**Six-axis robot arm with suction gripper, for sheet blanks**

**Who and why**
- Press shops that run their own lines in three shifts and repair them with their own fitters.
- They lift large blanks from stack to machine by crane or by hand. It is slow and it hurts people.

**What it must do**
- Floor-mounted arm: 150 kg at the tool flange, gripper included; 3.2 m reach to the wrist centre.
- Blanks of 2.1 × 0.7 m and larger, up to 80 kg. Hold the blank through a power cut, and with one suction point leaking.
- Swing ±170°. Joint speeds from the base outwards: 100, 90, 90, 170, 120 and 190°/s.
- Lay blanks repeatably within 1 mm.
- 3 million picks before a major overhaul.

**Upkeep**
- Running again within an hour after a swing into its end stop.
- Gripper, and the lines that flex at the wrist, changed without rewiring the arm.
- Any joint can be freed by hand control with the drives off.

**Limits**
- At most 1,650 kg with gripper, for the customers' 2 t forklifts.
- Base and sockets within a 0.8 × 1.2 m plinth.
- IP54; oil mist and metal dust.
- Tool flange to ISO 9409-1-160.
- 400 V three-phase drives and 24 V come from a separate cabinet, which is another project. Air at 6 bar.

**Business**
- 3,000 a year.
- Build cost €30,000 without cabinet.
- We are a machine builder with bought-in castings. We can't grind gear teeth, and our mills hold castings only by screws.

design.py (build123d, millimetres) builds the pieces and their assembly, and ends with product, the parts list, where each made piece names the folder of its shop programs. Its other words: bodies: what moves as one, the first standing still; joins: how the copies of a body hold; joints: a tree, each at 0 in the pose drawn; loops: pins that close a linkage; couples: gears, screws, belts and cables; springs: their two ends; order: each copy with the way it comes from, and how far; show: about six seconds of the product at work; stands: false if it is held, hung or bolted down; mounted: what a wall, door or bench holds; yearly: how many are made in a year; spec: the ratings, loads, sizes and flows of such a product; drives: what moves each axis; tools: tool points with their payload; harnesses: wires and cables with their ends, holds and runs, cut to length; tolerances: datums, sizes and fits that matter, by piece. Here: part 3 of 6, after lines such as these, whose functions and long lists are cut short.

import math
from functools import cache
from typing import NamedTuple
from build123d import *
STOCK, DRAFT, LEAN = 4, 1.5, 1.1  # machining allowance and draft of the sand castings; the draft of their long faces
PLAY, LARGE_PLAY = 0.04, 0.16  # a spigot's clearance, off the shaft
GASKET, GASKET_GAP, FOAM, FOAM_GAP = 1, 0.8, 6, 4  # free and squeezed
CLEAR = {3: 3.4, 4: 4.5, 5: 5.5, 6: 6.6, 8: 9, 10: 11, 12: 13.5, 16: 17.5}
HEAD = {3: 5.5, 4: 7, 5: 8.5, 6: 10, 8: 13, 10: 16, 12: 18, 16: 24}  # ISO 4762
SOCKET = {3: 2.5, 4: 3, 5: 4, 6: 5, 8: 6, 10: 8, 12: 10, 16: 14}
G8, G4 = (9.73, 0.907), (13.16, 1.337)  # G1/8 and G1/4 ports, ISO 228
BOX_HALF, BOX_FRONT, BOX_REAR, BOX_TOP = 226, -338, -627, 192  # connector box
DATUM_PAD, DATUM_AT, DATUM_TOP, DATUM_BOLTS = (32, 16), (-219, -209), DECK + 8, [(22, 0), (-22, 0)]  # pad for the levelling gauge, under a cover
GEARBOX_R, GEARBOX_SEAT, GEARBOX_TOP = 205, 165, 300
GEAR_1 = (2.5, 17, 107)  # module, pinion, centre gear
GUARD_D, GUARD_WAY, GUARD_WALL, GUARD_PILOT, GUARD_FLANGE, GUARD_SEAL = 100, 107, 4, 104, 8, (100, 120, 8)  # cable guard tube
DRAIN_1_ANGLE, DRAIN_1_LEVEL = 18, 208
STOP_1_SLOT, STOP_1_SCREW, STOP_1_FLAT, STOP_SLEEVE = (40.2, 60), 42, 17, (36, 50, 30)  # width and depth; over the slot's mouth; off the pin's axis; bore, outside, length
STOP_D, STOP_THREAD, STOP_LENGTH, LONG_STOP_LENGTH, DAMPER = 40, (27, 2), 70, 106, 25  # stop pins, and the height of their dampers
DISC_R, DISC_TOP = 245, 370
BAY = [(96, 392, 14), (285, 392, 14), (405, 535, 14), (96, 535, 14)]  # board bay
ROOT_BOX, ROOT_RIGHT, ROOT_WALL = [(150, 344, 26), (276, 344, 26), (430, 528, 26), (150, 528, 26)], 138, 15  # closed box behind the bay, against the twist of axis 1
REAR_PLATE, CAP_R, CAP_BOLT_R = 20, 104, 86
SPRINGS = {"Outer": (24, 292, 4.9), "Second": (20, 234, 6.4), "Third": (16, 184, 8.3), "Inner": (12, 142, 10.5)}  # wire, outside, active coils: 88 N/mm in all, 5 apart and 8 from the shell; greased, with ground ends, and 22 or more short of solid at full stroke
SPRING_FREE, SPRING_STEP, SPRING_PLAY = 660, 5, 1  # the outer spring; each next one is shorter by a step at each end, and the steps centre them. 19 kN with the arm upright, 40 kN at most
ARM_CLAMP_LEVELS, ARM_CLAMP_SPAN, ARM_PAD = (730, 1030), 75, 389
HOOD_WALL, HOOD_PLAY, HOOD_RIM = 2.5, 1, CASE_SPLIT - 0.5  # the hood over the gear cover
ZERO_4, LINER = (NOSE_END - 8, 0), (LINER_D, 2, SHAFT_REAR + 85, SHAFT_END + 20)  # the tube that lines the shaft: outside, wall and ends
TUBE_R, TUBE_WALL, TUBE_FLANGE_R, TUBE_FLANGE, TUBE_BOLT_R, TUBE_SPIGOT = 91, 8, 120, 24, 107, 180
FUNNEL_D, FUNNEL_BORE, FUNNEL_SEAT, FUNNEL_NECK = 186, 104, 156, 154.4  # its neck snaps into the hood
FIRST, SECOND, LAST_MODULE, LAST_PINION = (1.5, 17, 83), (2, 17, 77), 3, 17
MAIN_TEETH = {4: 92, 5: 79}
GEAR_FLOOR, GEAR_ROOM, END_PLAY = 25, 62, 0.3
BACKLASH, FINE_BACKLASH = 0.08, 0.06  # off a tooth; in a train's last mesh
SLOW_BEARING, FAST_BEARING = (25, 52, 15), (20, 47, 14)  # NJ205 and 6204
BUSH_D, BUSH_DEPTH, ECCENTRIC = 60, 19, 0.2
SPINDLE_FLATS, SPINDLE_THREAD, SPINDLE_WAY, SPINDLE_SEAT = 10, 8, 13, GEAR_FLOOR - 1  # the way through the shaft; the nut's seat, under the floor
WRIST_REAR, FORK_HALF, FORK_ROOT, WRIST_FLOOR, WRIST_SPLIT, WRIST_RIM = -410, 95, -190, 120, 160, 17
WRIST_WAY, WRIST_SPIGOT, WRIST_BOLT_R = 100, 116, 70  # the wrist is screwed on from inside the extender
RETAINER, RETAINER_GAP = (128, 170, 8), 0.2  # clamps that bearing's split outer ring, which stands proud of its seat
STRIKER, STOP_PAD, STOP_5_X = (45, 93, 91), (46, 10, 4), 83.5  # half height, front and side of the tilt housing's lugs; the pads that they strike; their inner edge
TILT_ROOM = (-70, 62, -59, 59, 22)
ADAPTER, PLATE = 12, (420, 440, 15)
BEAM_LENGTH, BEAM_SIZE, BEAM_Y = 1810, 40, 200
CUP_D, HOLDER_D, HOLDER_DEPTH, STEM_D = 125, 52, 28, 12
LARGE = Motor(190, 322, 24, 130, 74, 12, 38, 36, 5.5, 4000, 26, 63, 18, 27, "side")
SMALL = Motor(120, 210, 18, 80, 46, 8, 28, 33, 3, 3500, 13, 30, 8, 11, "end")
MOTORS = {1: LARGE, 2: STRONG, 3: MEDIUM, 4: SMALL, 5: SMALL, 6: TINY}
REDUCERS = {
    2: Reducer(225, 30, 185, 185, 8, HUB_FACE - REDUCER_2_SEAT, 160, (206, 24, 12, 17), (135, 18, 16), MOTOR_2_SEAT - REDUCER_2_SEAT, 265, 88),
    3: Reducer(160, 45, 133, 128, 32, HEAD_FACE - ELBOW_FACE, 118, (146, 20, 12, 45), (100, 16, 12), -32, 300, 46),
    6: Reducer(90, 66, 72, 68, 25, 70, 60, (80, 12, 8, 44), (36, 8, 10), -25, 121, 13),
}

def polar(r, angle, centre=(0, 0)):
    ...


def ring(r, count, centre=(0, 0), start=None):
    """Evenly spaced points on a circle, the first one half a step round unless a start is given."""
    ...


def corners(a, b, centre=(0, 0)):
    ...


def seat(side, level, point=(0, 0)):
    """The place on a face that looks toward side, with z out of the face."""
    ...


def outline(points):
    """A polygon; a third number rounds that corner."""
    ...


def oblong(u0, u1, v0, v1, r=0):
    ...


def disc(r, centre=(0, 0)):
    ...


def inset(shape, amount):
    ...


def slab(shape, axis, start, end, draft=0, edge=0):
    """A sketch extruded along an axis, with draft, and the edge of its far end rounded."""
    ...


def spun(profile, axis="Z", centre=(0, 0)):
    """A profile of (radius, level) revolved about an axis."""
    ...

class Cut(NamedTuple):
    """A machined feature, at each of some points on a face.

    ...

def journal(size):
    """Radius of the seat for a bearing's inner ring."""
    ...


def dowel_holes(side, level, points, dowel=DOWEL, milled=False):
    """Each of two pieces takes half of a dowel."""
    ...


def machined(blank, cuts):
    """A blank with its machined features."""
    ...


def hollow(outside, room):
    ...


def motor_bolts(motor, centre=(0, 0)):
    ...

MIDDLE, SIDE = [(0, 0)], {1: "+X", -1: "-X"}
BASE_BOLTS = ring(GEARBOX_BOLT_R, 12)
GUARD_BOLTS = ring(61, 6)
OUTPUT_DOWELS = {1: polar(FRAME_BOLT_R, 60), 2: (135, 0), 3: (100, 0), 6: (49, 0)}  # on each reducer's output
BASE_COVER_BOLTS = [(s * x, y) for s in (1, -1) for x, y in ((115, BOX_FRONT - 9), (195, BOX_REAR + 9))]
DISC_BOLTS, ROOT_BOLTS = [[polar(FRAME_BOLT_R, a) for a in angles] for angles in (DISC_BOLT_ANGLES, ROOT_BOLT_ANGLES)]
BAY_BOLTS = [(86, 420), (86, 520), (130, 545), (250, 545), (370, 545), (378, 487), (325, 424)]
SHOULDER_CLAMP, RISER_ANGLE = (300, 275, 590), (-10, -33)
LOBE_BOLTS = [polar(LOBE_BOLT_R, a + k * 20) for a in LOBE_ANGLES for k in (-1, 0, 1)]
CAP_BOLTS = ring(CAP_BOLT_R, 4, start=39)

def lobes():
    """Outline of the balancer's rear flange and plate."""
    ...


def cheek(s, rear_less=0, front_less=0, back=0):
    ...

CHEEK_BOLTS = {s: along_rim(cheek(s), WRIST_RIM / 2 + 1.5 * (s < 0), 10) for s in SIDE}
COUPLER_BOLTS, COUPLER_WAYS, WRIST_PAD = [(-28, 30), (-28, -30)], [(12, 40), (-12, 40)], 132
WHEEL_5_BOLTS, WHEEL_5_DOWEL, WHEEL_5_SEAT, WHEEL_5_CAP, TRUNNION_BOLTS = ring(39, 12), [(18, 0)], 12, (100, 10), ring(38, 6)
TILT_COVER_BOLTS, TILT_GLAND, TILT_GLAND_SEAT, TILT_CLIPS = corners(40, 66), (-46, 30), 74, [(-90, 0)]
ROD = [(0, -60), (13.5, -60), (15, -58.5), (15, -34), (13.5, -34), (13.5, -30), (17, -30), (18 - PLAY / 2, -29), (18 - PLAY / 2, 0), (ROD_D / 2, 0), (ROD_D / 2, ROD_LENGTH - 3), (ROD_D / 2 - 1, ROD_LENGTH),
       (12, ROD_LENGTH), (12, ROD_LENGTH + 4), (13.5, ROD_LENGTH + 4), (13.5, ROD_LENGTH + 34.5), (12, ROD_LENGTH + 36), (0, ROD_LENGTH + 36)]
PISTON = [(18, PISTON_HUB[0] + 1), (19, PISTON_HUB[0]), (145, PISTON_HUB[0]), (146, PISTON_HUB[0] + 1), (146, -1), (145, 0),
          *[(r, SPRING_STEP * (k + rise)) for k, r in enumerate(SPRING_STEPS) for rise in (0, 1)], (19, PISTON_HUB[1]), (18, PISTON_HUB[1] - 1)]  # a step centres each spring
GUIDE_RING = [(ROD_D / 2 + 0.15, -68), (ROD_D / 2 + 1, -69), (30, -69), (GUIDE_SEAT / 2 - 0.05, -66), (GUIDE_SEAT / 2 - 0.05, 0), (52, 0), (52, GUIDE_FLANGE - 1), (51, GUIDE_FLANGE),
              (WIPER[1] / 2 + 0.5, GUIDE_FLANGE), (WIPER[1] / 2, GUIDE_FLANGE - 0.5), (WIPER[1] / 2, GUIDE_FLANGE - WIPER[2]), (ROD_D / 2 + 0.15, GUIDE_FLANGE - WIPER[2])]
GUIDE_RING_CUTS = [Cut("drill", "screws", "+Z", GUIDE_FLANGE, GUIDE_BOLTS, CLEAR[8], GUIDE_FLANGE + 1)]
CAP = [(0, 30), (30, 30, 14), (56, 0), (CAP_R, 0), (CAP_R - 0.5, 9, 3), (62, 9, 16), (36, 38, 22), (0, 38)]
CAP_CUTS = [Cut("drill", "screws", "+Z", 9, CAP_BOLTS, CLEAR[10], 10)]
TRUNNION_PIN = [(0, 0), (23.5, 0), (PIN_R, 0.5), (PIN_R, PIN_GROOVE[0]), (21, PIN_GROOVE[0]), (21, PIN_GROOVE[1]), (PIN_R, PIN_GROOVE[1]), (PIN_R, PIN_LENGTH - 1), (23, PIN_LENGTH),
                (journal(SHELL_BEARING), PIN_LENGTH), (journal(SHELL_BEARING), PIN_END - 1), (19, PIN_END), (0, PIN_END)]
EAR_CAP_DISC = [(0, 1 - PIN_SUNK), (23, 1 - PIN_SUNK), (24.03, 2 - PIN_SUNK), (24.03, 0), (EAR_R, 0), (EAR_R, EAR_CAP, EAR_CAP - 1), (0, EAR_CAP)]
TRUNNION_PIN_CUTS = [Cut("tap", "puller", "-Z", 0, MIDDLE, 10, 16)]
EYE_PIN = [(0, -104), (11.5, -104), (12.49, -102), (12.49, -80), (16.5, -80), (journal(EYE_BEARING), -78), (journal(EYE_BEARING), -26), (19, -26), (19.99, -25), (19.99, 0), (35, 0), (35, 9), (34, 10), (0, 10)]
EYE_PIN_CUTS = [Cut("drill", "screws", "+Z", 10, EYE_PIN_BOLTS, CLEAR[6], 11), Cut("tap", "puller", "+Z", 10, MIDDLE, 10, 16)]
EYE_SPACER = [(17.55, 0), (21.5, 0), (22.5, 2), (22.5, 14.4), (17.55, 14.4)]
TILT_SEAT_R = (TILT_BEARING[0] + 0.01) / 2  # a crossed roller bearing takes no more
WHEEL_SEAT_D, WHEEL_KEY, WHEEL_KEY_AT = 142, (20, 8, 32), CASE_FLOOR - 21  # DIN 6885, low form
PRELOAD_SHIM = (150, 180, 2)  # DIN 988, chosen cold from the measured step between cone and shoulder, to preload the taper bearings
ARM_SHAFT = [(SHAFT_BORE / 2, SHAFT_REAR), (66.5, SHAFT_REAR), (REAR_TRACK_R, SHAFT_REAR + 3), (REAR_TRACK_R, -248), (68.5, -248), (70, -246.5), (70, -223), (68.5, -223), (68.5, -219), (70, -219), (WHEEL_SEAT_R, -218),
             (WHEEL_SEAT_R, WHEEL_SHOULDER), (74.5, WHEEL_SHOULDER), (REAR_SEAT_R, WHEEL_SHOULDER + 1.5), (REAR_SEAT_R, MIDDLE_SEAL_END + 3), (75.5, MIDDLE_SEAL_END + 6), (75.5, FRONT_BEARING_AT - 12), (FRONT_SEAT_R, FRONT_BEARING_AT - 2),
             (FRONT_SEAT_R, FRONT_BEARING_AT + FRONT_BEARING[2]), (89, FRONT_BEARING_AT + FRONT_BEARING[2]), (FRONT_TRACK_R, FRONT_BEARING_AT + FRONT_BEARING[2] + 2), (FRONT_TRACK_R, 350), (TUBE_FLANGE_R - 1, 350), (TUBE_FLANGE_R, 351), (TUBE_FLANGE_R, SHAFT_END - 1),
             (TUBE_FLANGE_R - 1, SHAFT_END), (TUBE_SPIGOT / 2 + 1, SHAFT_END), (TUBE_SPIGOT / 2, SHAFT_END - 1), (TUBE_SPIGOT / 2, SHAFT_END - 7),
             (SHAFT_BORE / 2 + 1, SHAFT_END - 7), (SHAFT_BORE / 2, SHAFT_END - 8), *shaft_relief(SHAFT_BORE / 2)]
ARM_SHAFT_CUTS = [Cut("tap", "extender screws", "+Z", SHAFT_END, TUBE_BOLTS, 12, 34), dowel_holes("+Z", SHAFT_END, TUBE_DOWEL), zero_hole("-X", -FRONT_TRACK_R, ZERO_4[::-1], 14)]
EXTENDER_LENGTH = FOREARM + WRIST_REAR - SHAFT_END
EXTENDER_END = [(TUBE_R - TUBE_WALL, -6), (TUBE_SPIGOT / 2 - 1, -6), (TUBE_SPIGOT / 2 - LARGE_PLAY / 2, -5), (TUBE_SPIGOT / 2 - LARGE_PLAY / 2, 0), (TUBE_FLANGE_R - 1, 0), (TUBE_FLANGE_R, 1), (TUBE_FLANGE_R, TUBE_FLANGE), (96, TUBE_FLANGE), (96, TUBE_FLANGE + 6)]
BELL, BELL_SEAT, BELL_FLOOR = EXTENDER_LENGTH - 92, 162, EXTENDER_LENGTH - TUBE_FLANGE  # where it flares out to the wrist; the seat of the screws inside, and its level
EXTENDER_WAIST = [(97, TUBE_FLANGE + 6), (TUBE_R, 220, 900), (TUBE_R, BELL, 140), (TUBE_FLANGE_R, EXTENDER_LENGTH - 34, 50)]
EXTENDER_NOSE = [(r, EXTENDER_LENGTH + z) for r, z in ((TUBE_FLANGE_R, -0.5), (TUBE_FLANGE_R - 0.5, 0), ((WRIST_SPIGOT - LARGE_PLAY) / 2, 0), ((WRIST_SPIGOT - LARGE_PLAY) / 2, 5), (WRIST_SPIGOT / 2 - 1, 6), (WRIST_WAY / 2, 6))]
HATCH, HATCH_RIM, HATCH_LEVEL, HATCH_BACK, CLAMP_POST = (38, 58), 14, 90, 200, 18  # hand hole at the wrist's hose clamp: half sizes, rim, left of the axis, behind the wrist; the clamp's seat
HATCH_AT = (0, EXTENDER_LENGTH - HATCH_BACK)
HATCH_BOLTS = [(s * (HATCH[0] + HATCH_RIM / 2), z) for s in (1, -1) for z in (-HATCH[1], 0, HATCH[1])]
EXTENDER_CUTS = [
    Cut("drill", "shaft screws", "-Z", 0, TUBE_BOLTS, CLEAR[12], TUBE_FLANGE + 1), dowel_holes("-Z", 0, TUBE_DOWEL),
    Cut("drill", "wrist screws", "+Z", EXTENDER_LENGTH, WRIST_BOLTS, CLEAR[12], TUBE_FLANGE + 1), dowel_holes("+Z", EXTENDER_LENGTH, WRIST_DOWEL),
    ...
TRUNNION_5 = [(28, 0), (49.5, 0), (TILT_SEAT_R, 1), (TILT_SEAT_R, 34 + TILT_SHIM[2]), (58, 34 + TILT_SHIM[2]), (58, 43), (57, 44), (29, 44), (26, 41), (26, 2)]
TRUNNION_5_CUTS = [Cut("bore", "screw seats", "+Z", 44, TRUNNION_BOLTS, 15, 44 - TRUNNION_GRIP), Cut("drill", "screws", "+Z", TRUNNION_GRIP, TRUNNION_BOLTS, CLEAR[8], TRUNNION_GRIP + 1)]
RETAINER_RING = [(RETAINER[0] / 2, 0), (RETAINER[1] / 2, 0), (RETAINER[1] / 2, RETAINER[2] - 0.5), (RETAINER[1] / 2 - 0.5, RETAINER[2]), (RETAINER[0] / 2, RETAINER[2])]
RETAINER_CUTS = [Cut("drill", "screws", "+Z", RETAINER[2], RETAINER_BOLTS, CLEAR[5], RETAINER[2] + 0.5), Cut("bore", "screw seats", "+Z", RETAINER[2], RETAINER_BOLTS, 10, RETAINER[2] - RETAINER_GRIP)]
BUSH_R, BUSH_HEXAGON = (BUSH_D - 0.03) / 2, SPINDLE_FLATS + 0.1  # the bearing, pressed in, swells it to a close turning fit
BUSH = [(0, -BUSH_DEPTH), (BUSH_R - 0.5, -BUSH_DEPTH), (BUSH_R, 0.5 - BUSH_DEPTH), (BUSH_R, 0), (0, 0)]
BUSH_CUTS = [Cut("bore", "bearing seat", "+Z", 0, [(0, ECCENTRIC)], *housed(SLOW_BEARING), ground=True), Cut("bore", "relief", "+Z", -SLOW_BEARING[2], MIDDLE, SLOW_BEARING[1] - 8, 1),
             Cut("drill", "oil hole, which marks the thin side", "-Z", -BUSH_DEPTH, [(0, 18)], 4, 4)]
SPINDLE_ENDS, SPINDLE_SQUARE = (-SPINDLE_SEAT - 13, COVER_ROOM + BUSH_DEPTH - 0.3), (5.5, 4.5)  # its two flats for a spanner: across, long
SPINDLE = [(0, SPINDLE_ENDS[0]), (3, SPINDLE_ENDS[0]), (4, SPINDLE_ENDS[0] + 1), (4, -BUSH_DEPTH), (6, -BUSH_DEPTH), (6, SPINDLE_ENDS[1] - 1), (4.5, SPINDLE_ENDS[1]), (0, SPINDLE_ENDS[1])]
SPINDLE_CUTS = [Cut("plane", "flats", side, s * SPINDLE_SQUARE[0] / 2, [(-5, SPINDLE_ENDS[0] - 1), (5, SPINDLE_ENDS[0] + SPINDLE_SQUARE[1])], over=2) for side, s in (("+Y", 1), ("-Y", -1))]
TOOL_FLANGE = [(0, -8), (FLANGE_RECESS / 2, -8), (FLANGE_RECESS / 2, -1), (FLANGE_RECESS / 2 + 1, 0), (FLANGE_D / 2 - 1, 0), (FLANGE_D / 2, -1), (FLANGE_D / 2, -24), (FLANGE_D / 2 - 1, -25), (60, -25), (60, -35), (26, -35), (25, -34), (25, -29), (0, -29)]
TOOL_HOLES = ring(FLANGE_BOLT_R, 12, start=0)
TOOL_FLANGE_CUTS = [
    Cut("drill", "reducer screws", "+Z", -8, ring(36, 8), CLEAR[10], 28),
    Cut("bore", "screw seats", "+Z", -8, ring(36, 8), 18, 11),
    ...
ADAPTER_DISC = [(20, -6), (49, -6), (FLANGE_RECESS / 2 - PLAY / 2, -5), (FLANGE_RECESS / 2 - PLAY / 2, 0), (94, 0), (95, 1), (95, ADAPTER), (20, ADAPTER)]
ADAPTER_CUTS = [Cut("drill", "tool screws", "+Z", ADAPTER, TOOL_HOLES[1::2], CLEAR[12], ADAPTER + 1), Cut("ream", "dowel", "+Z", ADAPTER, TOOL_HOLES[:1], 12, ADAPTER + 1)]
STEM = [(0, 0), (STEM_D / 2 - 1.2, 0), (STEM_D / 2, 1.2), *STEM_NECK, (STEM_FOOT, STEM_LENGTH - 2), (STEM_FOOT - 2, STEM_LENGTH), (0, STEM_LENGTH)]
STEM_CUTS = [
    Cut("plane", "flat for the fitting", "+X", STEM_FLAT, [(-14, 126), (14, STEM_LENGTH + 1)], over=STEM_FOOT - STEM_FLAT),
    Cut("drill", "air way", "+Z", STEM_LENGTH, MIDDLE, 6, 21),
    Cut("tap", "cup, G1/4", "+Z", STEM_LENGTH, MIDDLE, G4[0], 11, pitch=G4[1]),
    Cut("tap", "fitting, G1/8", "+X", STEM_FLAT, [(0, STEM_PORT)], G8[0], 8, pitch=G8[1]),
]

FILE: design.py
SLEEVE_R, SLEEVE_AT, LONG_STOP_END = (STOP_SLEEVE[0] - LARGE_PLAY) / 2, LONG_STOP_LENGTH - STOP_SLEEVE[2], 0.5 - STOP_1_SLOT[1]
LONG_STOP = [(0, LONG_STOP_END), (STOP_D / 2 - 1, LONG_STOP_END), (STOP_D / 2, LONG_STOP_END + 1), (STOP_D / 2, SLEEVE_AT), (SLEEVE_R, SLEEVE_AT), (SLEEVE_R, LONG_STOP_LENGTH - 1), (SLEEVE_R - 1, LONG_STOP_LENGTH), (0, LONG_STOP_LENGTH)]

LONG_STOP_CUTS = [Cut("bore", "spot face", "+X", STOP_D / 2, [(0, -STOP_1_SCREW)], 18, STOP_D / 2 - STOP_1_FLAT), Cut("drill", "screw", "+X", STOP_1_FLAT, [(0, -STOP_1_SCREW)], CLEAR[10], STOP_D - 2)]


def make_long_stop_pin():
    return machined(spun(LONG_STOP), LONG_STOP_CUTS)


def make_stop_sleeve():
    return tube(*STOP_SLEEVE)


def make_piston_rod():
    return spun(ROD)


def make_piston():
    return spun(PISTON)


def make_guide_ring():
    return machined(spun(GUIDE_RING), GUIDE_RING_CUTS)


def make_balancer_cap():
    return machined(spun(CAP), CAP_CUTS)


def make_trunnion_pin():
    return machined(spun(TRUNNION_PIN), TRUNNION_PIN_CUTS)


def make_ear_cap():
    return spun(EAR_CAP_DISC)


def make_eye_pin():
    return machined(spun(EYE_PIN), EYE_PIN_CUTS)


def make_eye_spacer():
    return spun(EYE_SPACER)


def keyway(radius, key, middle):
    """The seat of a parallel key, on a shaft's +x side."""
    width, height, length = key
    with BuildSketch() as sketch:
        with Locations((0, middle)):
            SlotOverall(length, width, rotation=90)
    return slab(sketch.sketch, "X", radius - 0.6 * height, radius + 0.4 * height)


def make_arm_shaft():
    return machined(hollow(spun(ARM_SHAFT), keyway(WHEEL_SEAT_D / 2, WHEEL_KEY, WHEEL_KEY_AT)), ARM_SHAFT_CUTS)


def make_shaft_liner():
    outside, wall, start, end = LINER
    return tube(outside - 2 * wall, outside, end - start)


def hatch_rim(grown=0, centre=(0, 0)):
    return [(*p, 14) for p in corners(HATCH[0] + grown, HATCH[1] + grown, centre)]


def extender_outside(end, nose):
    with BuildPart() as part:
        add(spun([(0, end[0][1]), *end, *EXTENDER_WAIST, *nose, (0, nose[-1][1])]))
        add(slab(outline(hatch_rim(HATCH_RIM + 1.5, HATCH_AT)), "X", -60, -HATCH_LEVEL - STOCK, 2))
    return part.part


def extender_room():
    bore, wide, raw, pad, way = TUBE_R - TUBE_WALL, TUBE_FLANGE_R - 11, BELL_FLOOR - 3, BELL_SEAT / 2 - 1, WRIST_WAY / 2
    with BuildPart() as part:
        add(spun([(0, -30), (bore, -30), (bore, BELL + 2, 140), (wide, BELL_FLOOR + 1, 8), (pad + 1, BELL_FLOOR + 1), (pad, raw), (way, raw, 8), (way, EXTENDER_LENGTH + 30), (0, EXTENDER_LENGTH + 30)]))
        add(slab(outline(hatch_rim(0, HATCH_AT)), "X", -60, -120, 2))
        add(slab(outline(box_rim(10, 20, 8, HATCH_AT)), "X", TUBE_R, CLAMP_POST, DRAFT), mode=Mode.SUBTRACT)
    return part.part


def make_arm_extender():
    return machined(hollow(extender_outside(EXTENDER_END, EXTENDER_NOSE), extender_room()), EXTENDER_CUTS)


def make_hollow_trunnion():
    return machined(spun(TRUNNION_5), TRUNNION_5_CUTS)


def make_bearing_retainer():
    return machined(spun(RETAINER_RING), RETAINER_CUTS)


def make_eccentric_bush():
    return machined(hollow(spun(BUSH), slab(hexagon(BUSH_HEXAGON), "Z", -BUSH_DEPTH, 0)), BUSH_CUTS)


def make_setting_spindle():
    return machined(spun(SPINDLE) & slab(hexagon(SPINDLE_FLATS), "Z", *SPINDLE_ENDS), SPINDLE_CUTS)


def make_tool_flange():
    return machined(spun(TOOL_FLANGE), TOOL_FLANGE_CUTS)


def make_gripper_adapter():
    return machined(spun(ADAPTER_DISC), ADAPTER_CUTS)


def make_cup_stem():
    return machined(spun(STEM), STEM_CUTS)


FUNNEL_LENGTH, FUNNEL_COLLAR = 114, 12


def make_cable_funnel():
    bore, neck, barb = FUNNEL_BORE / 2, FUNNEL_NECK / 2, -HOOD_WALL - 0.1
    with BuildPart() as part:
        add(spun([(bore - 3, -FUNNEL_LENGTH), (bore + 0.5, -FUNNEL_LENGTH), (bore + 3.5, 0, 18), (FUNNEL_D / 2, 0), (FUNNEL_D / 2 - 0.05, 3.5, 2), (bore, 3.5, 21.5)]))
        add(spun([(neck - 2, 1), (neck - 1.8, -FUNNEL_COLLAR), (neck - 0.2, -FUNNEL_COLLAR), (neck + 0.6, barb - 1.5), (neck + 0.6, barb - 0.4), (neck, barb), (neck, 1)]))  # its bead catches behind the hood
    return part.part


def tube(bore, outside, length):
    return spun([(bore / 2, 0), (outside / 2, 0), (outside / 2, length), (bore / 2, length)])


GUARD_LENGTH, GUARD_R, GUARD_PILOT_R = DISC_TOP - GEARBOX_SEAT, GUARD_D / 2, (GUARD_PILOT - PLAY) / 2
GUARD_TRACK = GUARD_LENGTH - 36  # from here up it is hardened and ground for the seal, which stands above the oil
GUARD = [(GUARD_R - GUARD_WALL, 4 - GUARD_FLANGE), (GUARD_R, -GUARD_FLANGE), (68, -GUARD_FLANGE), (68, 0), (GUARD_PILOT_R, 0), (GUARD_PILOT_R, 8), (GUARD_PILOT_R - 2.5, 8), (GUARD_PILOT_R - 2.5, 12), (GUARD_PILOT_R, 12),
         (GUARD_PILOT_R, 18), (GUARD_R + 0.5, 21), (GUARD_R + 0.5, GUARD_TRACK), (GUARD_R, GUARD_TRACK), (GUARD_R, GUARD_LENGTH - 4), (GUARD_R - 1.2, GUARD_LENGTH), (GUARD_R - 2.5, GUARD_LENGTH),
         (GUARD_R - GUARD_WALL, GUARD_LENGTH - 3)]  # the inner wall of the oil bath of axis 1
GUARD_CUTS = [Cut("drill", "screws", "-Z", -GUARD_FLANGE, GUARD_BOLTS, CLEAR[6], GUARD_FLANGE + 1)]


def make_guard_tube():
    return machined(spun(GUARD), GUARD_CUTS)


def spring_seat(which):
    return SPRING_STEP * list(SPRINGS).index(which)


def make_spring(which):
    wire, outside, _ = SPRINGS[which]
    return tube(outside - 2 * wire, outside, SPRING_FITTED - 2 * spring_seat(which))


# ---------------------------------------------------------------- gears: z runs from the gear room's floor

class Gear(NamedTuple):
    blank: list
    module: float
    teeth: int
    span: tuple
    seats: list  # diameters that are ground after hardening
    cuts: list = []
    key: tuple = ()  # radius of the seat, key, and its middle on a shaft


def backlash(module):
    return FINE_BACKLASH if module == LAST_MODULE else BACKLASH


def tip(module, teeth):
    return module * (teeth + 2) / 2


def wheel_blank(bore, hub, ends, module, teeth, span):
    r, (z0, z1), (t0, t1) = bore / 2, ends, span
    return [(r, z0 + 0.5), (r + 0.5, z0), (hub / 2, z0), (hub / 2, t0), (tip(module, teeth), t0), (tip(module, teeth), t1), (hub / 2, t1), (hub / 2, z1), (r + 0.5, z1), (r, z1 - 0.5)]


def pinion(motor, module, teeth, shank, collar, span):
    """A motor's pinion, from the motor's flange. Its shank slides into the hollow shaft, and is bonded and pinned there."""
    blank = [(0, 8), (shank / 2 - 1, 8), ((shank - PLAY) / 2, 9), ((shank - PLAY) / 2, motor.reach), (collar / 2, motor.reach), (collar / 2, span[0]), (tip(module, teeth), span[0]), (tip(module, teeth), span[1] - 1), (tip(module, teeth) - 1, span[1]), (0, span[1])]
    return Gear(blank, module, teeth, span, [shank - PLAY], [Cut("ream", "cross pin", "+X", shank / 2, [(0, CROSS_PIN[1])], CROSS_PIN[0], shank + 1)])


CROSS_PIN, SHANK = (6, 23), {LARGE.shaft: 22, SMALL.shaft: 16}
SLOW_KEY, FAST_KEY, SLOW_BORE, FAST_BORE = (10, 8, 20), (6, 6, 28), 38, 22
SLOW_HUB_R, FAST_HUB_R = (SLOW_BORE + 0.06) / 2, (FAST_BORE + 0.04) / 2  # the wheels are shrunk on, and hold the peak torque even without their keys
SLOW_R, FAST_R = (SLOW_BEARING[0] + 0.02) / 2, journal(FAST_BEARING)  # n5 and k5
SLOW_TIP, FAST_TIP = tip(LAST_MODULE, LAST_PINION), tip(*SECOND[:2])
GEARS = {
    "axis 1 pinion": pinion(LARGE, *GEAR_1[:2], SHANK[LARGE.shaft], 32, (40, 64)),
    "wrist pinion": pinion(SMALL, *FIRST[:2], SHANK[SMALL.shaft], 21, (39, 61)),
    "slow shaft": Gear([(0, -15), (11.5, -15), (SLOW_R, -14), (SLOW_R, 0), (16, 0), (16, 2), (SLOW_TIP, 2), (SLOW_TIP, 38), (SLOW_HUB_R, 38), (SLOW_HUB_R, 61), (17, GEAR_ROOM), (SLOW_R, GEAR_ROOM), (SLOW_R, 76), (11.5, 77), (0, 77)],
                       LAST_MODULE, LAST_PINION, (2, 38), [2 * SLOW_R, 2 * SLOW_HUB_R], [Cut("drill", "way for the setting spindle", "+Z", 77, MIDDLE, SPINDLE_WAY, 93)], key=(SLOW_BORE / 2, SLOW_KEY, 49.5)),
    "fast shaft": Gear([(0, -14), (9, -14), (FAST_R, -13), (FAST_R, 0), (FAST_HUB_R, 1), (FAST_HUB_R, 38), (FAST_TIP, 38), (FAST_TIP, 61), (13, 61), (13, GEAR_ROOM), (FAST_R, GEAR_ROOM), (FAST_R, 75), (9, 76), (0, 76)],
                       *SECOND[:2], (38, 61), [2 * FAST_R, 2 * FAST_HUB_R], key=(FAST_BORE / 2, FAST_KEY, 19)),
    "slow wheel": Gear(wheel_blank(SLOW_BORE, 56, (38, 61), *SECOND[::2], (40, 60)), *SECOND[::2], (40, 60), [SLOW_BORE], key=(SLOW_BORE / 2, SLOW_KEY)),
    "fast wheel": Gear(wheel_blank(FAST_BORE, 34, (0, 38), *FIRST[::2], (16, 34)), *FIRST[::2], (16, 34), [FAST_BORE], key=(FAST_BORE / 2, FAST_KEY)),
    "axis 4 wheel": Gear(wheel_blank(WHEEL_SEAT_D, PRELOAD_SHIM[1], (PRELOAD_SHIM[2], 40), LAST_MODULE, MAIN_TEETH[4], (3, 37)), LAST_MODULE, MAIN_TEETH[4], (3, 37), [WHEEL_SEAT_D],
                         [Cut("tap", "puller", "+Z", 37, ring(108, 4), 12, 24)], key=(WHEEL_SEAT_D / 2, WHEEL_KEY)),
    "axis 5 wheel": Gear([(0, -34), (49.5, -34), (TILT_SEAT_R, -33), (TILT_SEAT_R, 0), (58, 0), (58, 3), (tip(LAST_MODULE, MAIN_TEETH[5]), 3), (tip(LAST_MODULE, MAIN_TEETH[5]), 37),
                          (WHEEL_5_CAP[0] / 2 + 1, 37), (WHEEL_5_CAP[0] / 2, 36), (WHEEL_5_CAP[0] / 2, WHEEL_5_SEAT), (0, WHEEL_5_SEAT)], LAST_MODULE, MAIN_TEETH[5], (3, 37), [2 * TILT_SEAT_R],
                         [Cut("drill", "screws", "+Z", WHEEL_5_SEAT, WHEEL_5_BOLTS, 13, 47), dowel_holes("-Z", -34, WHEEL_5_DOWEL),
                          Cut("groove", "room for the retainer", "-Z", RETAINER[2] + 1, MIDDLE, RETAINER[1] + 4, core=RETAINER[0] - 4, over=RETAINER[2] - 2)]),
}


def toothed(module, teeth):
    """Outline of a spur gear with involute flanks of 20 degrees, a tooth on +x."""
    pitch = module * teeth / 2
    base, root = pitch * math.cos(math.radians(20)), pitch - 1.25 * module

    def half(r):
        roll = math.acos(min(base / r, 1))
        return math.degrees((math.pi * module / 2 - backlash(module)) / (2 * pitch) + math.tan(math.radians(20)) - math.radians(20) - math.tan(roll) + roll)

    start = max(base, root)
    radii = [start, (2 * start + pitch) / 3, pitch, pitch + module / 2, pitch + module]
    edges = []
    for k in range(teeth):
        a = 360 * k / teeth
        for s in (-1, 1):
            edges += [Edge.make_three_point_arc(*[polar(r, a + s * half(r)) for r in stretch]) for stretch in (radii[:3], radii[2:])]
            if base > root:
                edges.append(Edge.make_line(polar(root, a + s * half(base)), polar(base, a + s * half(base))))
        edges.append(Edge.make_line(*[polar(radii[-1], a + s * half(radii[-1])) for s in (-1, 1)]))
        edges.append(Edge.make_line(polar(root, a + half(root)), polar(root, a + 360 / teeth - half(root))))
    return Face(Wire(edges))


def make_gear(name):
    gear = GEARS[name]
    gaps = Face(Wire.make_circle(tip(gear.module, gear.teeth) + 2), [toothed(gear.module, gear.teeth).outer_wire()])
    rim = tip(gear.module, gear.teeth)
    with BuildPart() as part:
        add(machined(spun([(r + 0.01 * (r == rim), z) for r, z in gear.blank]), gear.cuts))
        extrude(Pos(0, 0, gear.span[0]) * gaps, gear.span[1] - gear.span[0], dir=(0, 0, 1), mode=Mode.SUBTRACT)
        if len(gear.key) == 3:
            add(keyway(*gear.key), mode=Mode.SUBTRACT)
        elif gear.key:
            radius, (width, height, _) = gear.key
            add(slab(oblong(0, radius + 0.4 * height + 0.2, -width / 2, width / 2), "Z", -1, GEAR_ROOM + 1), mode=Mode.SUBTRACT)
    return part.part


# ---------------------------------------------------------------- sheet metal and gaskets

class Flat(NamedTuple):
    """A plate on z = 0."""
    rim: list
    thickness: float
    holes: list = []  # diameter, points
    windows: list = []
    cuts: list = []


class Strip(NamedTuple):
    """A bent strip: the path of its middle in x and z, its width along y."""
    path: list
    width: float
    thickness: float
    cuts: list


def box_rim(a, b, r, centre=(0, 0)):
    return [(*p, r) for p in corners(a, b, centre)]


SHEET, STRAP = 5, 8  # tapped plates, and the brackets of the hose clamps
POWER_SOCKET, SIGNAL_SOCKET, EARTH_STUD, AIR_SOCKET, TOOL_SOCKET = (55, 0), (-75, 0), (140, -30), (-145, -25), (-145, 20)
BAY_RIM = [(75, 380, 12), (303, 380, 12), (451, 556, 12), (75, 556, 12)]
POWER_SOCKET_BOLTS, SIGNAL_SOCKET_BOLTS = corners(51.5, 16, POWER_SOCKET), corners(14, 14, SIGNAL_SOCKET)  # size 16 B bulkhead housing; M23 flange
BRAKE_BOARD_AT, BRAKE_BOARD_SIZE = (200, 428), (164, 52)
BRAKE_BOARD_BOLTS = corners(76, 20) + [(0, 20), (0, -20)]
BRAKE_BUTTONS, ENABLE_BUTTON = [(-60 + 24 * k, 10) for k in range(6)], (-48, -13)
BEAM_BOLTS = [(x, s * BEAM_Y) for s in (1, -1) for x in (-180, 0, 180)]
EJECTOR_SIZE, EJECTOR_X, EJECTOR_FOOT, EJECTOR_BOLTS = (56, 100, 60), 150, 8, [(0, s * 60) for s in SIDE]  # it stands beside the flange, over a window for its ports
PLATE_PORT, PLATE_SOCKET, PLATE_CLIP = [(-115, -80)], (-128, -56), (-172, -168)
FLATS = {
    "connector plate": Flat(box_rim(200, 78, 8), SHEET, [(CLEAR[6], corners(185, 65)), (24, [SIGNAL_SOCKET])], [box_rim(43, 18, 3, POWER_SOCKET)],
                            [Cut("tap", "sockets", "+Z", SHEET, POWER_SOCKET_BOLTS + SIGNAL_SOCKET_BOLTS, 4, 7), Cut("tap", "earth stud", "+Z", SHEET, [EARTH_STUD], 6, 8), Cut("tap", "air union", "+Z", SHEET, [AIR_SOCKET], 14, 8, pitch=1),
                             Cut("tap", "tool socket", "+Z", SHEET, [TOOL_SOCKET], 16, 9, pitch=1.5)]),
    "bay cover": Flat(BAY_RIM, SHEET, [(CLEAR[6], BAY_BOLTS), (18, [(BRAKE_BOARD_AT[0] + u, BRAKE_BOARD_AT[1] + v) for u, v in [*BRAKE_BUTTONS, ENABLE_BUTTON]])], [],
                      [Cut("tap", "standoffs", "+Z", SHEET, [(BRAKE_BOARD_AT[0] + u, BRAKE_BOARD_AT[1] + v) for u, v in BRAKE_BOARD_BOLTS], 4, 7)]),
    "tilt cover": Flat(box_rim(80, 73, 30), 3, [(CLEAR[5], TILT_COVER_BOLTS)]),
    "hatch cover": Flat(hatch_rim(HATCH_RIM), 3, [(CLEAR[5], HATCH_BOLTS)]),
    "datum cover": Flat(box_rim(DATUM_PAD[0] + 3, DATUM_PAD[1] + 3, 8), 2, [(CLEAR[6], DATUM_BOLTS)]),
    "warning plate": Flat(box_rim(80, 22, 4, (BRAKE_BOARD_AT[0], 495)), 1),  # above the buttons: sling the arm before a joint is freed
    "clamp bar": Flat(box_rim(92, 16, 4), 10, cuts=[Cut("tap", "arm screws", "+Z", 10, [(s * ARM_CLAMP_SPAN, 0) for s in (1, -1)], 10, 14), Cut("tap", "clamp", "+Z", 10, MIDDLE, 8, 13)]),
    "gripper plate": Flat(box_rim(PLATE[0] / 2, PLATE[1] / 2, 12), PLATE[2], [(40, MIDDLE)], [box_rim(110, 25, 20, (0, -135)), box_rim(16, 44, 12, (EJECTOR_X, 0))],
                          [Cut("drill", "tool screws", "+Z", PLATE[2], TOOL_HOLES[1::2], CLEAR[12], 16), Cut("ream", "dowel", "-Z", 0, TOOL_HOLES[:1], 12, 16),
                           Cut("drill", "beam screws", "+Z", PLATE[2], BEAM_BOLTS, CLEAR[8], 16), Cut("bore", "spot faces", "-Z", 0, BEAM_BOLTS, 18, 1), Cut("tap", "ejector", "+Z", PLATE[2], [(EJECTOR_X, y) for _, y in EJECTOR_BOLTS], 6, 18),
                           Cut("tap", "air port, G1/8", "+Z", PLATE[2], PLATE_PORT, G8[0], 17, pitch=G8[1]), Cut("tap", "feed-through", "+Z", PLATE[2], [PLATE_SOCKET], 16, 19, pitch=1.5),
                           Cut("tap", "hose clip", "+Z", PLATE[2], [PLATE_CLIP], 8, 18)]),
}
REAR_PLATE_CUTS = [Cut("drill", "rim screws", "+Z", REAR_PLATE, LOBE_BOLTS, CLEAR[10], REAR_PLATE + 1), Cut("tap", "cap screws", "+Z", REAR_PLATE, CAP_BOLTS, 10, REAR_PLATE + 4)]
REAR_PLATE_HOLE = 110  # admits the press tool
ANGLE_BOLTS, ANGLE_CLAMP = [(-49, 13), (-49, -13)], 250  # the frame's clamp stands so high that 545 mm of cable share the twist of axis 1
BRACKET_LEVEL, BEND = 468, 1.25  # the inner radius of a bend, in thicknesses
STRIPS = {
    "base cover": Strip([(-BOX_HALF - 34, -29), (-BOX_HALF - 4, 1), (BOX_HALF + 4, 1), (BOX_HALF + 34, -29)], BOX_FRONT - BOX_REAR + 4, 2,
                        [Cut("drill", "screws", "+Z", 2, [(x, y - (BOX_FRONT + BOX_REAR) / 2) for x, y in BASE_COVER_BOLTS], CLEAR[6], 3)]),
    "clamp angle": Strip([(-60, STRAP / 2), (-STRAP / 2, STRAP / 2), (-STRAP / 2, ANGLE_CLAMP + 18)], 46, STRAP,
                         [Cut("drill", "screws", "+Z", STRAP, ANGLE_BOLTS, CLEAR[8], STRAP + 1), Cut("tap", "clamp", "+X", 0, [(0, ANGLE_CLAMP)], 8, STRAP + 3)]),
    "coupler angle": Strip([(-40, SHEET / 2), (-SHEET / 2, SHEET / 2), (-SHEET / 2, COUPLER_WAYS[0][1] + 13)], 76, SHEET,
                           [Cut("drill", "screws", "+Z", SHEET, COUPLER_BOLTS, CLEAR[6], SHEET + 1), Cut("tap", "air union", "+X", 0, COUPLER_WAYS[:1], 14, 8, pitch=1),
                            Cut("tap", "feed-through", "+X", 0, COUPLER_WAYS[1:], 16, 9, pitch=1.5)]),
    "shoulder bracket": Strip([(ROOT_RIGHT + STRAP / 2, 412), (ROOT_RIGHT + STRAP / 2, BRACKET_LEVEL), (SHOULDER_CLAMP[0] - STRAP / 2, BRACKET_LEVEL), (SHOULDER_CLAMP[0] - STRAP / 2, SHOULDER_CLAMP[2] + 20)], 84, STRAP,
                              [Cut("drill", "screws", "+X", ROOT_RIGHT + STRAP, [(22, 430), (-22, 430)], CLEAR[8], STRAP + 1), Cut("tap", "clamp", "+X", SHOULDER_CLAMP[0], [(0, SHOULDER_CLAMP[2])], 8, STRAP + 3)]),
}


def flat_sketch(flat):
    with BuildSketch() as sketch:
        add(outline(flat.rim))
        for window in flat.windows:
            add(outline(window), mode=Mode.SUBTRACT)
        for d, points in flat.holes:
            with Locations(*points):
                Circle(d / 2, mode=Mode.SUBTRACT)
    return sketch.sketch


def make_flat(name):
    flat = FLATS[name]
    return machined(slab(flat_sketch(flat), "Z", 0, flat.thickness), flat.cuts)


def make_strip(name):
    strip = STRIPS[name]
    with BuildSketch() as section:
        with BuildLine() as middle:
            FilletPolyline(*strip.path, radius=(BEND + 0.5) * strip.thickness)
        trace(middle.edges(), line_width=strip.thickness)
    return machined(slab(section.sketch, "Y", strip.width / 2, -strip.width / 2), strip.cuts)


def make_rear_plate():
    with BuildSketch() as sketch:
        add(lobes())
        Circle(REAR_PLATE_HOLE / 2, mode=Mode.SUBTRACT)
    return machined(slab(sketch.sketch, "Z", 0, REAR_PLATE), REAR_PLATE_CUTS)


GASKETS = {  # outline, opening, thickness, holes
    "wrist cable gasket": (cheek(-1), inset(cheek(-1), WRIST_RIM), GASKET, [(CLEAR[6], CHEEK_BOLTS[-1])]),
    "tilt gasket": (outline(FLATS["tilt cover"].rim), oblong(*TILT_ROOM), GASKET, [(CLEAR[5], TILT_COVER_BOLTS)]),
    "hatch gasket": (outline(hatch_rim(HATCH_RIM)), outline(hatch_rim()), GASKET, [(CLEAR[5], HATCH_BOLTS)]),
    "bay gasket": (outline(BAY_RIM), inset(outline(BAY), 2), FOAM, [(9.5, BAY_BOLTS)]),
    "button skin": (outline(box_rim(86, 29, 6, BRAKE_BOARD_AT)), None, GASKET, []),
}


def make_gasket(name):
    rim, opening, thickness, holes = GASKETS[name]
    with BuildPart() as part:
        with BuildSketch():
            add(rim)
            if opening:
                add(opening, mode=Mode.SUBTRACT)
            for d, points in holes:
                with Locations(*points):
                    Circle(d / 2, mode=Mode.SUBTRACT)
        extrude(amount=thickness)
    return part.part


def make_stop_pad():
    """Bonded with epoxy, and loaded only in pressure. It bears the motor's peak torque, and is crushed in a crash."""
    length, width, height = STOP_PAD
    return machined(slab(oblong(-width / 2, width / 2, -length / 2, length / 2), "Z", 0, height), [])


def make_board(size, bolts):
    with BuildPart() as part:
        with BuildSketch():
            Rectangle(*size)
            with Locations(*bolts):
                Circle(4.3 / 2, mode=Mode.SUBTRACT)
        extrude(amount=1.6)
    return part.part


# ---------------------------------------------------------------- gripper

SLOT_LIP, BEAM_BORE = 4.5, 6.8
BEAM_SIDE = [(20, -17), (20, -4.1), (20 - SLOT_LIP, -4.1), (20 - SLOT_LIP, -10), (13, -10), (7.7, -4.7), (7.7, 4.7), (13, 10), (20 - SLOT_LIP, 10), (20 - SLOT_LIP, 4.1), (20, 4.1), (20, 17), (19.1, 19.1)]  # 40 x 40, slot 8
BEAM_SECTION = [(c * x - s * y, s * x + c * y) for c, s in ((1, 0), (0, 1), (-1, 0), (0, -1)) for x, y in BEAM_SIDE]
HOLDER_BOLTS, HOLDER_GRIP, HOLDER_FLAT = [(15, 0), (-15, 0)], 19, 23.5  # z out of the beam's side, the stem along y

HOLDER = [(0, 0), (HOLDER_D / 2, 0), (HOLDER_D / 2, HOLDER_DEPTH, 7), (0, HOLDER_DEPTH)]
HOLDER_CUTS = [
    Cut("drill", "screws", "+Z", HOLDER_DEPTH, HOLDER_BOLTS, CLEAR[6], HOLDER_DEPTH + 0.5),
    Cut("bore", "screw seats", "+Z", HOLDER_DEPTH, HOLDER_BOLTS, 11, HOLDER_DEPTH - HOLDER_GRIP),
    Cut("plane", "flat for the lock nut", "+Y", HOLDER_FLAT, [(-14, -1), (14, HOLDER_DEPTH + 1)], over=HOLDER_D / 2 - HOLDER_FLAT),
    Cut("tap", "stem", "+Y", HOLDER_FLAT, [(0, HOLDER_DEPTH / 2)], STEM_D, HOLDER_D + 1),
]


class Block(NamedTuple):
    """A vacuum manifold under a beam: z down from the beam, its galleries along x."""
    length: float
    sides: tuple
    height: float
    bolts: list
    ports: list  # side, level, point, depth of the drilled way


BLOCK_EDGE = 3
BLOCKS = {
    "manifold": Block(70, (-22, 22), 29, [(20, 0), (-20, 0)], [("-Y", -22, (0, 17), 33), *[(SIDE[s], s * 35, (y, 17), 36) for s in SIDE for y in (11, -11)]]),
    "branch block": Block(44, (-24, 10), 24, [(12, 0), (-12, 0)], [("+Z", 24, (0, -13), 12), *[(SIDE[s], s * 22, (-13, 12), 23) for s in SIDE]]),
}


def block_cuts(name):
    block = BLOCKS[name]
    ways = [cut for side, level, point, depth in block.ports for cut in (Cut("drill", "gallery", side, level, [point], 6, depth), Cut("tap", "port, G1/8", side, level, [point], G8[0], 7.5, pitch=G8[1]))]
    return [*ways, Cut("drill", "screws", "+Z", block.height, block.bolts, CLEAR[6], block.height + 1)]


def make_gripper_beam():
    with BuildPart() as part:
        with BuildSketch(Plane.YZ):
            Polygon(*BEAM_SECTION, align=None)
            Circle(BEAM_BORE / 2, mode=Mode.SUBTRACT)
        extrude(amount=BEAM_LENGTH / 2, both=True)
    return part.part


def make_cup_holder():
    return machined(spun(HOLDER), HOLDER_CUTS)


def make_block(name):
    block = BLOCKS[name]
    return machined(slab(oblong(*block.sides, 0, block.height, BLOCK_EDGE), "X", -block.length / 2, block.length / 2), block_cuts(name))


# ---------------------------------------------------------------- bought parts

def hexagon(flats):
    with BuildSketch() as sketch:
        RegularPolygon(flats / 2, 6, major_radius=False)
    return sketch.sketch


@cache
def make_screw(size, length):
    """ISO 4762."""
    r, head = size / 2, HEAD[size] / 2
    return hollow(spun([(0, -length), (r - 0.4, -length), (r, 0.4 - length), (r, 0), (head, 0), (head, 0.9 * size), (head - 0.1 * size, size), (0, size)]), slab(hexagon(SOCKET[size]), "Z", 0.45 * size, size))


def make_button_screw(size, length):
    """ISO 7380."""
    r, head, height = size / 2, 0.95 * size, 0.55 * size
    return hollow(spun([(0, -length), (r - 0.4, -length), (r, 0.4 - length), (r, 0), (head, 0), (head, 0.4), (r, height, size / 2), (0, height)]), slab(hexagon(0.6 * size), "Z", 0.7, height))


def make_shear_screw(size, length):
    """Its hexagon has sheared off at the set torque, and left a cone."""
    r, head = size / 2, HEAD[size] / 2
    return spun([(0, -length), (r - 0.4, -length), (r, 0.4 - length), (r, 0), (head, 0), (head, 1), (r, 0.6 * size), (0, 0.6 * size)])


def make_set_screw(size, length):
    r = size / 2
    return hollow(spun([(0, -length), (r - 0.6, -length), (r, 0.6 - length), (r, 0), (0, 0)]), slab(hexagon(r), "Z", -5, 0))


def make_oil_plug():
    """DIN 908 M20 x 1.5, with its sealing ring."""
    return hollow(spun([(0, -12.5), (10, -12.5), (10, 0), (12.5, 0), (12.5, 5), (12, 5.5), (0, 5.5)]), slab(hexagon(10), "Z", -2, 5.5))


def make_nut(size, flats, height):
    return hollow(slab(hexagon(flats), "Z", 0, height), slab(disc(size / 2), "Z", 0, height))


def make_ring_nut():
    with BuildPart() as part:
        add(tube(140, 165, 22))
        with PolarLocations(82.5, 4):
            Box(10, 12, 50, mode=Mode.SUBTRACT)
    return part.part


def make_dowel(d, length):
    return spun([(0, 0), (d / 2 - 0.6, 0), (d / 2, 0.6), (d / 2, length - 0.6), (d / 2 - 0.6, length), (0, length)])


def make_diamond_pin(d, length):
    """Its free half is relieved along x, and bears on two lands"""
    shank, r, land = (d + 0.025) / 2, (d - 0.02) / 2, d / 5
    with BuildPart() as part:
        add(spun([(0, 0), (shank - 0.6, 0), (shank, 0.6), (shank, length / 2), (r, length / 2), (r, length - 0.6), (r - 0.6, length), (0, length)]))
        for s in SIDE:
            add(slab(outline([(s * land / 2, d / 2), (s * 0.3 * d, 0), (s * land / 2, -d / 2), (s * d, -d / 2), (s * d, d / 2)]), "Z", length / 2, length), mode=Mode.SUBTRACT)
    return part.part


def make_key(radius, key, middle):
    return machined(keyway(radius, key, middle), [])


def make_seal(bore, outside, width):
    r, rim = bore / 2, outside / 2
    return spun([(r + 1, 0), (rim, 0), (rim, width), (rim - 2, width), (rim - 2, 2), (r + 3, 2), (r + 3, width - 1), (r - 0.15, width - 1), (r - 0.15, width - 2.5)])


def make_sealing_cap():
    r, width = WHEEL_5_CAP[0] / 2, WHEEL_5_CAP[1]
    return spun([(r - 2, 0), (r, 0), (r, width), (0, width), (0, width - 2), (r - 2, width - 2)])


def make_grease_nipple():
    with BuildPart() as part:
        add(slab(hexagon(7), "Z", 0, 3))
        add(spun([(0, -5.5), (3, -5.5), (3, 3), (2.2, 5), (3.25, 7.5), (2, 10), (0, 10)]))
    return part.part


def make_o_ring(bore, cord):
    with BuildPart() as part:
        Torus((bore + cord) / 2, cord / 2)
    return part.part


def make_race(size, outer, kind="ball"):
    """One ring of a rolling bearing. The rolling elements are drawn as a band on the ring that carries them."""
    bore, outside, width = size
    r, depth, gap = bore / 2, (outside - bore) / 2, 0.03 * outer
    if kind == "taper":
        track = [(r + 0.62 * depth + gap, 0), (r + 0.86 * depth + gap, width)] if outer else [(r + 0.3 * depth, 0), (r + 0.644 * depth, 0.1 * width), (r + 0.836 * depth, 0.9 * width), (r + 0.5 * depth, width)]
    elif kind == "roller":  # NJ: the inner ring has one rib, and draws out of the rollers
        path, rib, end = r + 0.24 * depth + gap / 3, r + 0.38 * depth + gap, 0.8 * width - gap
        track = [(r + 0.7 * depth, 0), (r + 0.7 * depth, 0.2 * width), (path, 0.2 * width), (path, end), (r + 0.7 * depth, end), (r + 0.7 * depth, width)] if outer else [(path - 0.5, 0), (path, 2), (path, end), (rib, end), (rib, width)]
    else:
        land = r + depth * (0.68 if outer else 0.32)
        track = [(land, 0), (land, 0.25 * width - gap), (r + 0.78 * depth + gap, 0.25 * width - gap), (r + 0.78 * depth + gap, 0.75 * width + gap), (land, 0.75 * width + gap), (land, width)]
    edge = outside / 2 if outer else r
    return spun([(edge, 0), *track, (edge, width)])


def make_damper(d, height, thread, stud):
    return spun([(0, -stud), (thread / 2, -stud), (thread / 2, 0), (d / 2, 0), (d / 2 - 1, height, min(3, height / 2)), (0, height)])


def motor_flange(motor):
    return round(1.25 * motor.screw)


def motor_section(motor):
    """The housing's outline, fluted at the corners for the screws."""
    half = motor.square / 2
    with BuildSketch() as sketch:
        Rectangle(motor.square, motor.square)
        with Locations(*corners(half, half)):
            Circle((half - motor.bolts) * math.sqrt(2) + HEAD[motor.screw] / 2 + 5, mode=Mode.SUBTRACT)
        fillet(sketch.vertices(), 4)
    return sketch.sketch


def motor_sockets(motor):
    """Mouths of the power and the resolver socket."""
    if motor.sockets == "side":
        return [seat("+X", motor.square / 2 + 14, (s * 22, 18 - motor.length)) for s in (1, -1)]
    return [seat("-Z", -motor.length - motor.cap - 3, (0, s * 16)) for s in (1, -1)]


def round_sockets(motor, diameters):
    return [place * spun([(0, -15), (d / 2, -15), (d / 2, 0), (d / 2 - 3, 0), (d / 2 - 3, -1), (0, -1)]) for place, d in zip(motor_sockets(motor), diameters)]


def make_motor_housing(motor):
    half, room, bearing, length = motor.square / 2, 0.4 * motor.square, motor.shaft / 2 + 12, motor.length
    with BuildPart() as part:
        add(slab(motor_section(motor), "Z", -length, -1))
        add(slab(oblong(-half, half, -half, half, 0.16 * motor.square), "Z", -motor_flange(motor), 0))
        pilot = motor.pilot / 2 - PLAY / 2
        add(spun([(0, 0), (pilot, 0), (pilot, 1.5), (pilot - 2.5, 1.5), (pilot - 2.5, 5.5), (pilot, 5.5), (pilot, 7), (pilot - 1, 8), (0, 8)]))
        shaft = motor.shaft / 2 + 0.5
        add(spun([(0, 9), (shaft, 9), (shaft, 0), (bearing, 0), (bearing, -16), (room, -16), (room, -0.66 * length), (bearing, -0.66 * length), (bearing, -0.66 * length - 16), (room, -0.66 * length - 16), (room, -length), (0, -length)]), mode=Mode.SUBTRACT)
        with Locations(*motor_bolts(motor)):
            Cylinder(CLEAR[motor.screw] / 2, 40, mode=Mode.SUBTRACT)
        if motor.sockets == "side":
            add(round_sockets(motor, (27, 16)))
    return part.part


def make_motor_cover(motor):
    with BuildPart() as part:
        add(slab(motor_section(motor), "Z", -motor.length, -motor.length - motor.cap, 0, 3))
        if motor.sockets == "end":
            add(round_sockets(motor, (20, 16)))
    return part.part


def make_motor_stator(motor):
    bore, back, z0, z1 = 0.24 * motor.square, 0.4 * motor.square, -0.66 * motor.length + 3, -19
    return spun([(bore + 2, z0, 3), (back - 3, z0, 3), (back - 3, z0 + 14), (back, z0 + 14), (back, z1 - 14), (back - 3, z1 - 14), (back - 3, z1, 3), (bore + 2, z1, 3), (bore + 2, z1 - 14), (bore, z1 - 14), (bore, z0 + 14), (bore + 2, z0 + 14)])


def make_motor_bearing(motor):
    return tube(motor.shaft + 0.06, motor.shaft + 24, 16)


def make_motor_brake(motor):
    r, rim, z0, z1 = motor.shaft / 2 + 0.5, 0.4 * motor.square, -0.88 * motor.length, -0.66 * motor.length - 16
    return spun([(r, z0), (rim, z0), (rim, z1), (r + 14, z1), (r + 14, z1 - 3.7), (rim - 6, z1 - 3.7), (rim - 6, z1 - 8.3), (r, z1 - 8.3)])


def make_motor_resolver(motor):
    r = motor.shaft / 2
    return spun([(r + 5.4, -0.97 * motor.length), (r + 18, -0.97 * motor.length), (r + 18, -0.88 * motor.length), (r + 5.4, -0.88 * motor.length)])


def motor_key(motor):
    return (motor.shaft / 2, (round(motor.shaft / 7) * 2, 6, motor.reach - 14), (motor.reach + 10) / 2)


def make_motor_rotor(motor, keyed):
    """Shaft, magnets, brake disc and resolver rotor. The shaft's end has a key, or is bored for a pinion."""
    r, length, pack, brake = motor.shaft / 2, motor.length, 0.24 * motor.square - 0.8, -0.66 * motor.length - 20
    with BuildPart() as part:
        add(spun([(0, motor.reach), (r - 1, motor.reach), (r, motor.reach - 1), (r, -16.05), (r + 4, -16.05), (r + 4, -33), (pack, -33), (pack, 17 - 0.66 * length), (r + 4, 17 - 0.66 * length), (r + 4, 0.05 - 0.66 * length), (r, 0.05 - 0.66 * length),
                  (r, brake), (0.4 * motor.square - 8, brake), (0.4 * motor.square - 8, brake - 4), (r, brake - 4), (r, -0.9 * length), (r + 5, -0.9 * length), (r + 5, -0.97 * length), (0, -0.97 * length)]))
        if keyed:
            add(keyway(*motor_key(motor)))
        else:
            add(slab(disc(SHANK[motor.shaft] / 2), "Z", 6, motor.reach), mode=Mode.SUBTRACT)
            add(slab(disc(CROSS_PIN[0] / 2, (0, CROSS_PIN[1])), "X", -r - 1, r + 1), mode=Mode.SUBTRACT)
    return part.part


def reducer_inside(axis):
    """Radius of the carrier, its two ends, and the radius of the input gear."""
    if axis == 1:
        return 190, GEARBOX_SEAT + 38, GEARBOX_TOP, 68
    unit = REDUCERS[axis]
    return unit.out_r, max(-unit.spigot + 2 * MOTORS[axis].screw, 0) if axis == 2 else -unit.spigot + 2 * MOTORS[axis].screw, unit.face, MOTORS[axis].shaft / 2 + 7


def reducer_level(axis, share):
    _, low, high, _ = reducer_inside(axis)
    return round(low + share * (high - low))


def crank_points(axis, start=0):
    rim, _, _, sun = reducer_inside(axis)
    return ring((rim + sun) / 2 - 3, 3, start=start)


def carrier_rim(axis, gap):
    """The carrier's outside, with the two main bearings as bands."""
    rim = reducer_inside(axis)[0] + gap
    return [p for a, b in ((0.17, 0.25), (0.64, 0.76)) for p in ((rim, reducer_level(axis, a) - gap), (rim + 4, reducer_level(axis, a) - gap), (rim + 4, reducer_level(axis, b) + gap), (rim, reducer_level(axis, b) + gap))]


def reducer_taps(axis, part):
    if axis == 1:
        return [Cut("tap", "", "-Z", GEARBOX_SEAT, BASE_BOLTS, 16, 32), Cut("tap", "", "-Z", GEARBOX_SEAT, GUARD_BOLTS, 6, 14)] if part == "case" else [Cut("tap", "", "+Z", GEARBOX_TOP, DISC_BOLTS + ROOT_BOLTS, 12, 28)]
    unit, motor = REDUCERS[axis], MOTORS[axis]
    if part == "case":
        return [Cut("tap", "", "-Z", unit.motor_at, motor_bolts(motor), motor.screw, 2 * motor.screw - 1)] * (axis != 2)
    return [Cut("tap", "", "+Z", unit.face, ring(*unit.out_bolts[:2]), unit.out_bolts[2], 2 * unit.out_bolts[2] + 2)]


OIL_PORTS = {  # in the cases; those of axis 2 are in the frame, and axis 3 is filled through the lower arm
    1: [Cut("tap", "drain", "+X", GEARBOX_R - 1, [(0, DRAIN_1_LEVEL)], 20, 20, pitch=1.5, frame=Rot(0, 0, DRAIN_1_ANGLE))],
    2: [],
    3: [Cut("tap", "drain", "-Y", -REDUCERS[3].flange_r, [(0, 18)], 10, 41, pitch=1)],
    6: [Cut("tap", "filler and drain", side, s * REDUCERS[6].flange_r, [(0, 20)], 10, 29, pitch=1) for side, s in (("+Y", 1), ("-Y", -1))],
}


def make_reducer_case(axis):
    rim, low, high, sun = reducer_inside(axis)
    inside = [(rim + 0.05, high - 4), *carrier_rim(axis, 0.05)[::-1], (rim + 0.05, low)]
    if axis == 1:
        r = GEARBOX_R - LARGE_PLAY / 2
        with BuildPart() as part:
            add(spun([(GUARD_PILOT / 2, GEARBOX_SEAT + 2), (GUARD_PILOT / 2 + 1, GEARBOX_SEAT), (r - 1, GEARBOX_SEAT), (r, GEARBOX_SEAT + 1), (r, 262), (r - 4, 266), (r - 4, high - 4), *inside, (GUARD_PILOT / 2, low)]))
            add(slab(oblong(-28, 22, 228, 288, 5), "Y", 8 - r, -r - 5, 5, 2))  # pad
        drain = OIL_PORTS[1][0]
        return machined(part.part, [*reducer_taps(1, "case"), drain, drain._replace(kind="face", d=27, over=1)])
    unit, spigot = REDUCERS[axis], REDUCERS[axis].spigot_r - LARGE_PLAY / 2
    pilot = MOTORS[axis].pilot / 2
    outside = [(spigot - 1, -unit.spigot), (spigot, 1 - unit.spigot), (spigot, -6), (spigot - 2.5, -6), (spigot - 2.5, -2), (spigot, -2), (spigot, 0), (unit.flange_r, 0), (unit.flange_r, unit.flange - 2), (unit.flange_r - 2, unit.flange)]
    body = [(unit.body_r, unit.flange), (unit.body_r, high - 4, 4)] * (unit.flange < high - 4)
    radius, count, size, grip = unit.case_bolts
    holes = [Cut("drill", "", "+Z", unit.flange, ring(radius, count), CLEAR[size], unit.flange + 0.5)] + [Cut("bore", "", "+Z", unit.flange, ring(radius, count), HEAD[size] + 2, unit.flange - grip)] * (grip < unit.flange)
    return machined(spun([(pilot, -unit.spigot), *outside, *body, *inside, (pilot, low)]), holes + reducer_taps(axis, "case") + OIL_PORTS[axis])


REGISTER = {1: 152, 2: 100, 3: 80, 6: 25}  # radius of each output's spigot
FACE_SEALS = {axis: REGISTER[axis] + 6.5 for axis in (1, 3)}  # radius of the O-ring where oil stands on an output's face


def crank_radius(axis):
    rim, _, _, sun = reducer_inside(axis)
    return round((rim - sun) / 9)


def make_reducer_carrier(axis):
    rim, _, high, sun = reducer_inside(axis)
    level, bands, register = lambda share: reducer_level(axis, share), carrier_rim(axis, 0), REGISTER[axis] - (PLAY if axis == 6 else LARGE_PLAY) / 2
    oil_way = 15 * (axis == 3)  # to the plugs in the lower arm
    middle = [(140, high + 5), (140, high), (sun + 0.05, high)] if axis == 1 else [(oil_way, high + 5), (oil_way, level(0.85)), (sun + 0.05, level(0.85))]
    groove = [(FACE_SEALS[axis] + r, high - depth) for r, depth in ((2, 0), (2, 2.4), (-2, 2.4), (-2, 0)) if axis in FACE_SEALS]
    with BuildPart() as part:
        add(spun([(sun + 0.05, level(0.14)), (rim, level(0.14)), *bands[:4], (rim, level(0.28)), (sun + 0.05, level(0.28))]))
        add(spun([(sun + 0.05, level(0.6)), (rim, level(0.6)), *bands[4:], (rim, high), *groove, (register, high), (register, high + 4), (register - 1, high + 5), *middle,
                  (sun + 0.05, level(0.74) + 0.05), (sun + 3.05, level(0.74) + 0.05), (sun + 3.05, level(0.66) - 0.05), (sun + 0.05, level(0.66) - 0.05)]))
        for point in crank_points(axis, 60):
            add(slab(disc(2 * crank_radius(axis), point), "Z", level(0.2), level(0.62)))
        for point in crank_points(axis):
            add(slab(disc(crank_radius(axis), point), "Z", level(0.1), level(0.64)), mode=Mode.SUBTRACT)
    return machined(part.part, [*reducer_taps(axis, "carrier"), dowel_holes("+Z", high, [OUTPUT_DOWELS[axis]])])


def make_reducer_crank(axis):
    """An eccentric shaft with its spur gear; teeth and needle rollers are left out."""
    level, r = lambda share: reducer_level(axis, share), crank_radius(axis)
    with BuildPart() as part:
        add(slab(disc(crank_points(axis)[0][0] - reducer_inside(axis)[3] - 0.3), "Z", level(0.03), level(0.12)))
        add(slab(disc(r), "Z", level(0.03), level(0.64)))
        add(slab(disc(1.6 * r, (1.5, 0)), "Z", level(0.28), level(0.44)))
        add(slab(disc(1.6 * r, (-1.5, 0)), "Z", level(0.44), level(0.6)))
    return part.part


def make_reducer_disc(axis):
    """A cycloid disc; its lobes are left out."""
    rim, _, _, sun = reducer_inside(axis)
    with BuildPart() as part:
        with BuildSketch():
            Circle(rim - 2)
            Circle(sun + 3, mode=Mode.SUBTRACT)
            for start, r in ((0, 1.6 * crank_radius(axis)), (60, 2 * crank_radius(axis) + 2)):
                with Locations(*crank_points(axis, start)):
                    Circle(r, mode=Mode.SUBTRACT)
        extrude(amount=reducer_level(axis, 0.44) - reducer_level(axis, 0.28) - 2)
    return part.part
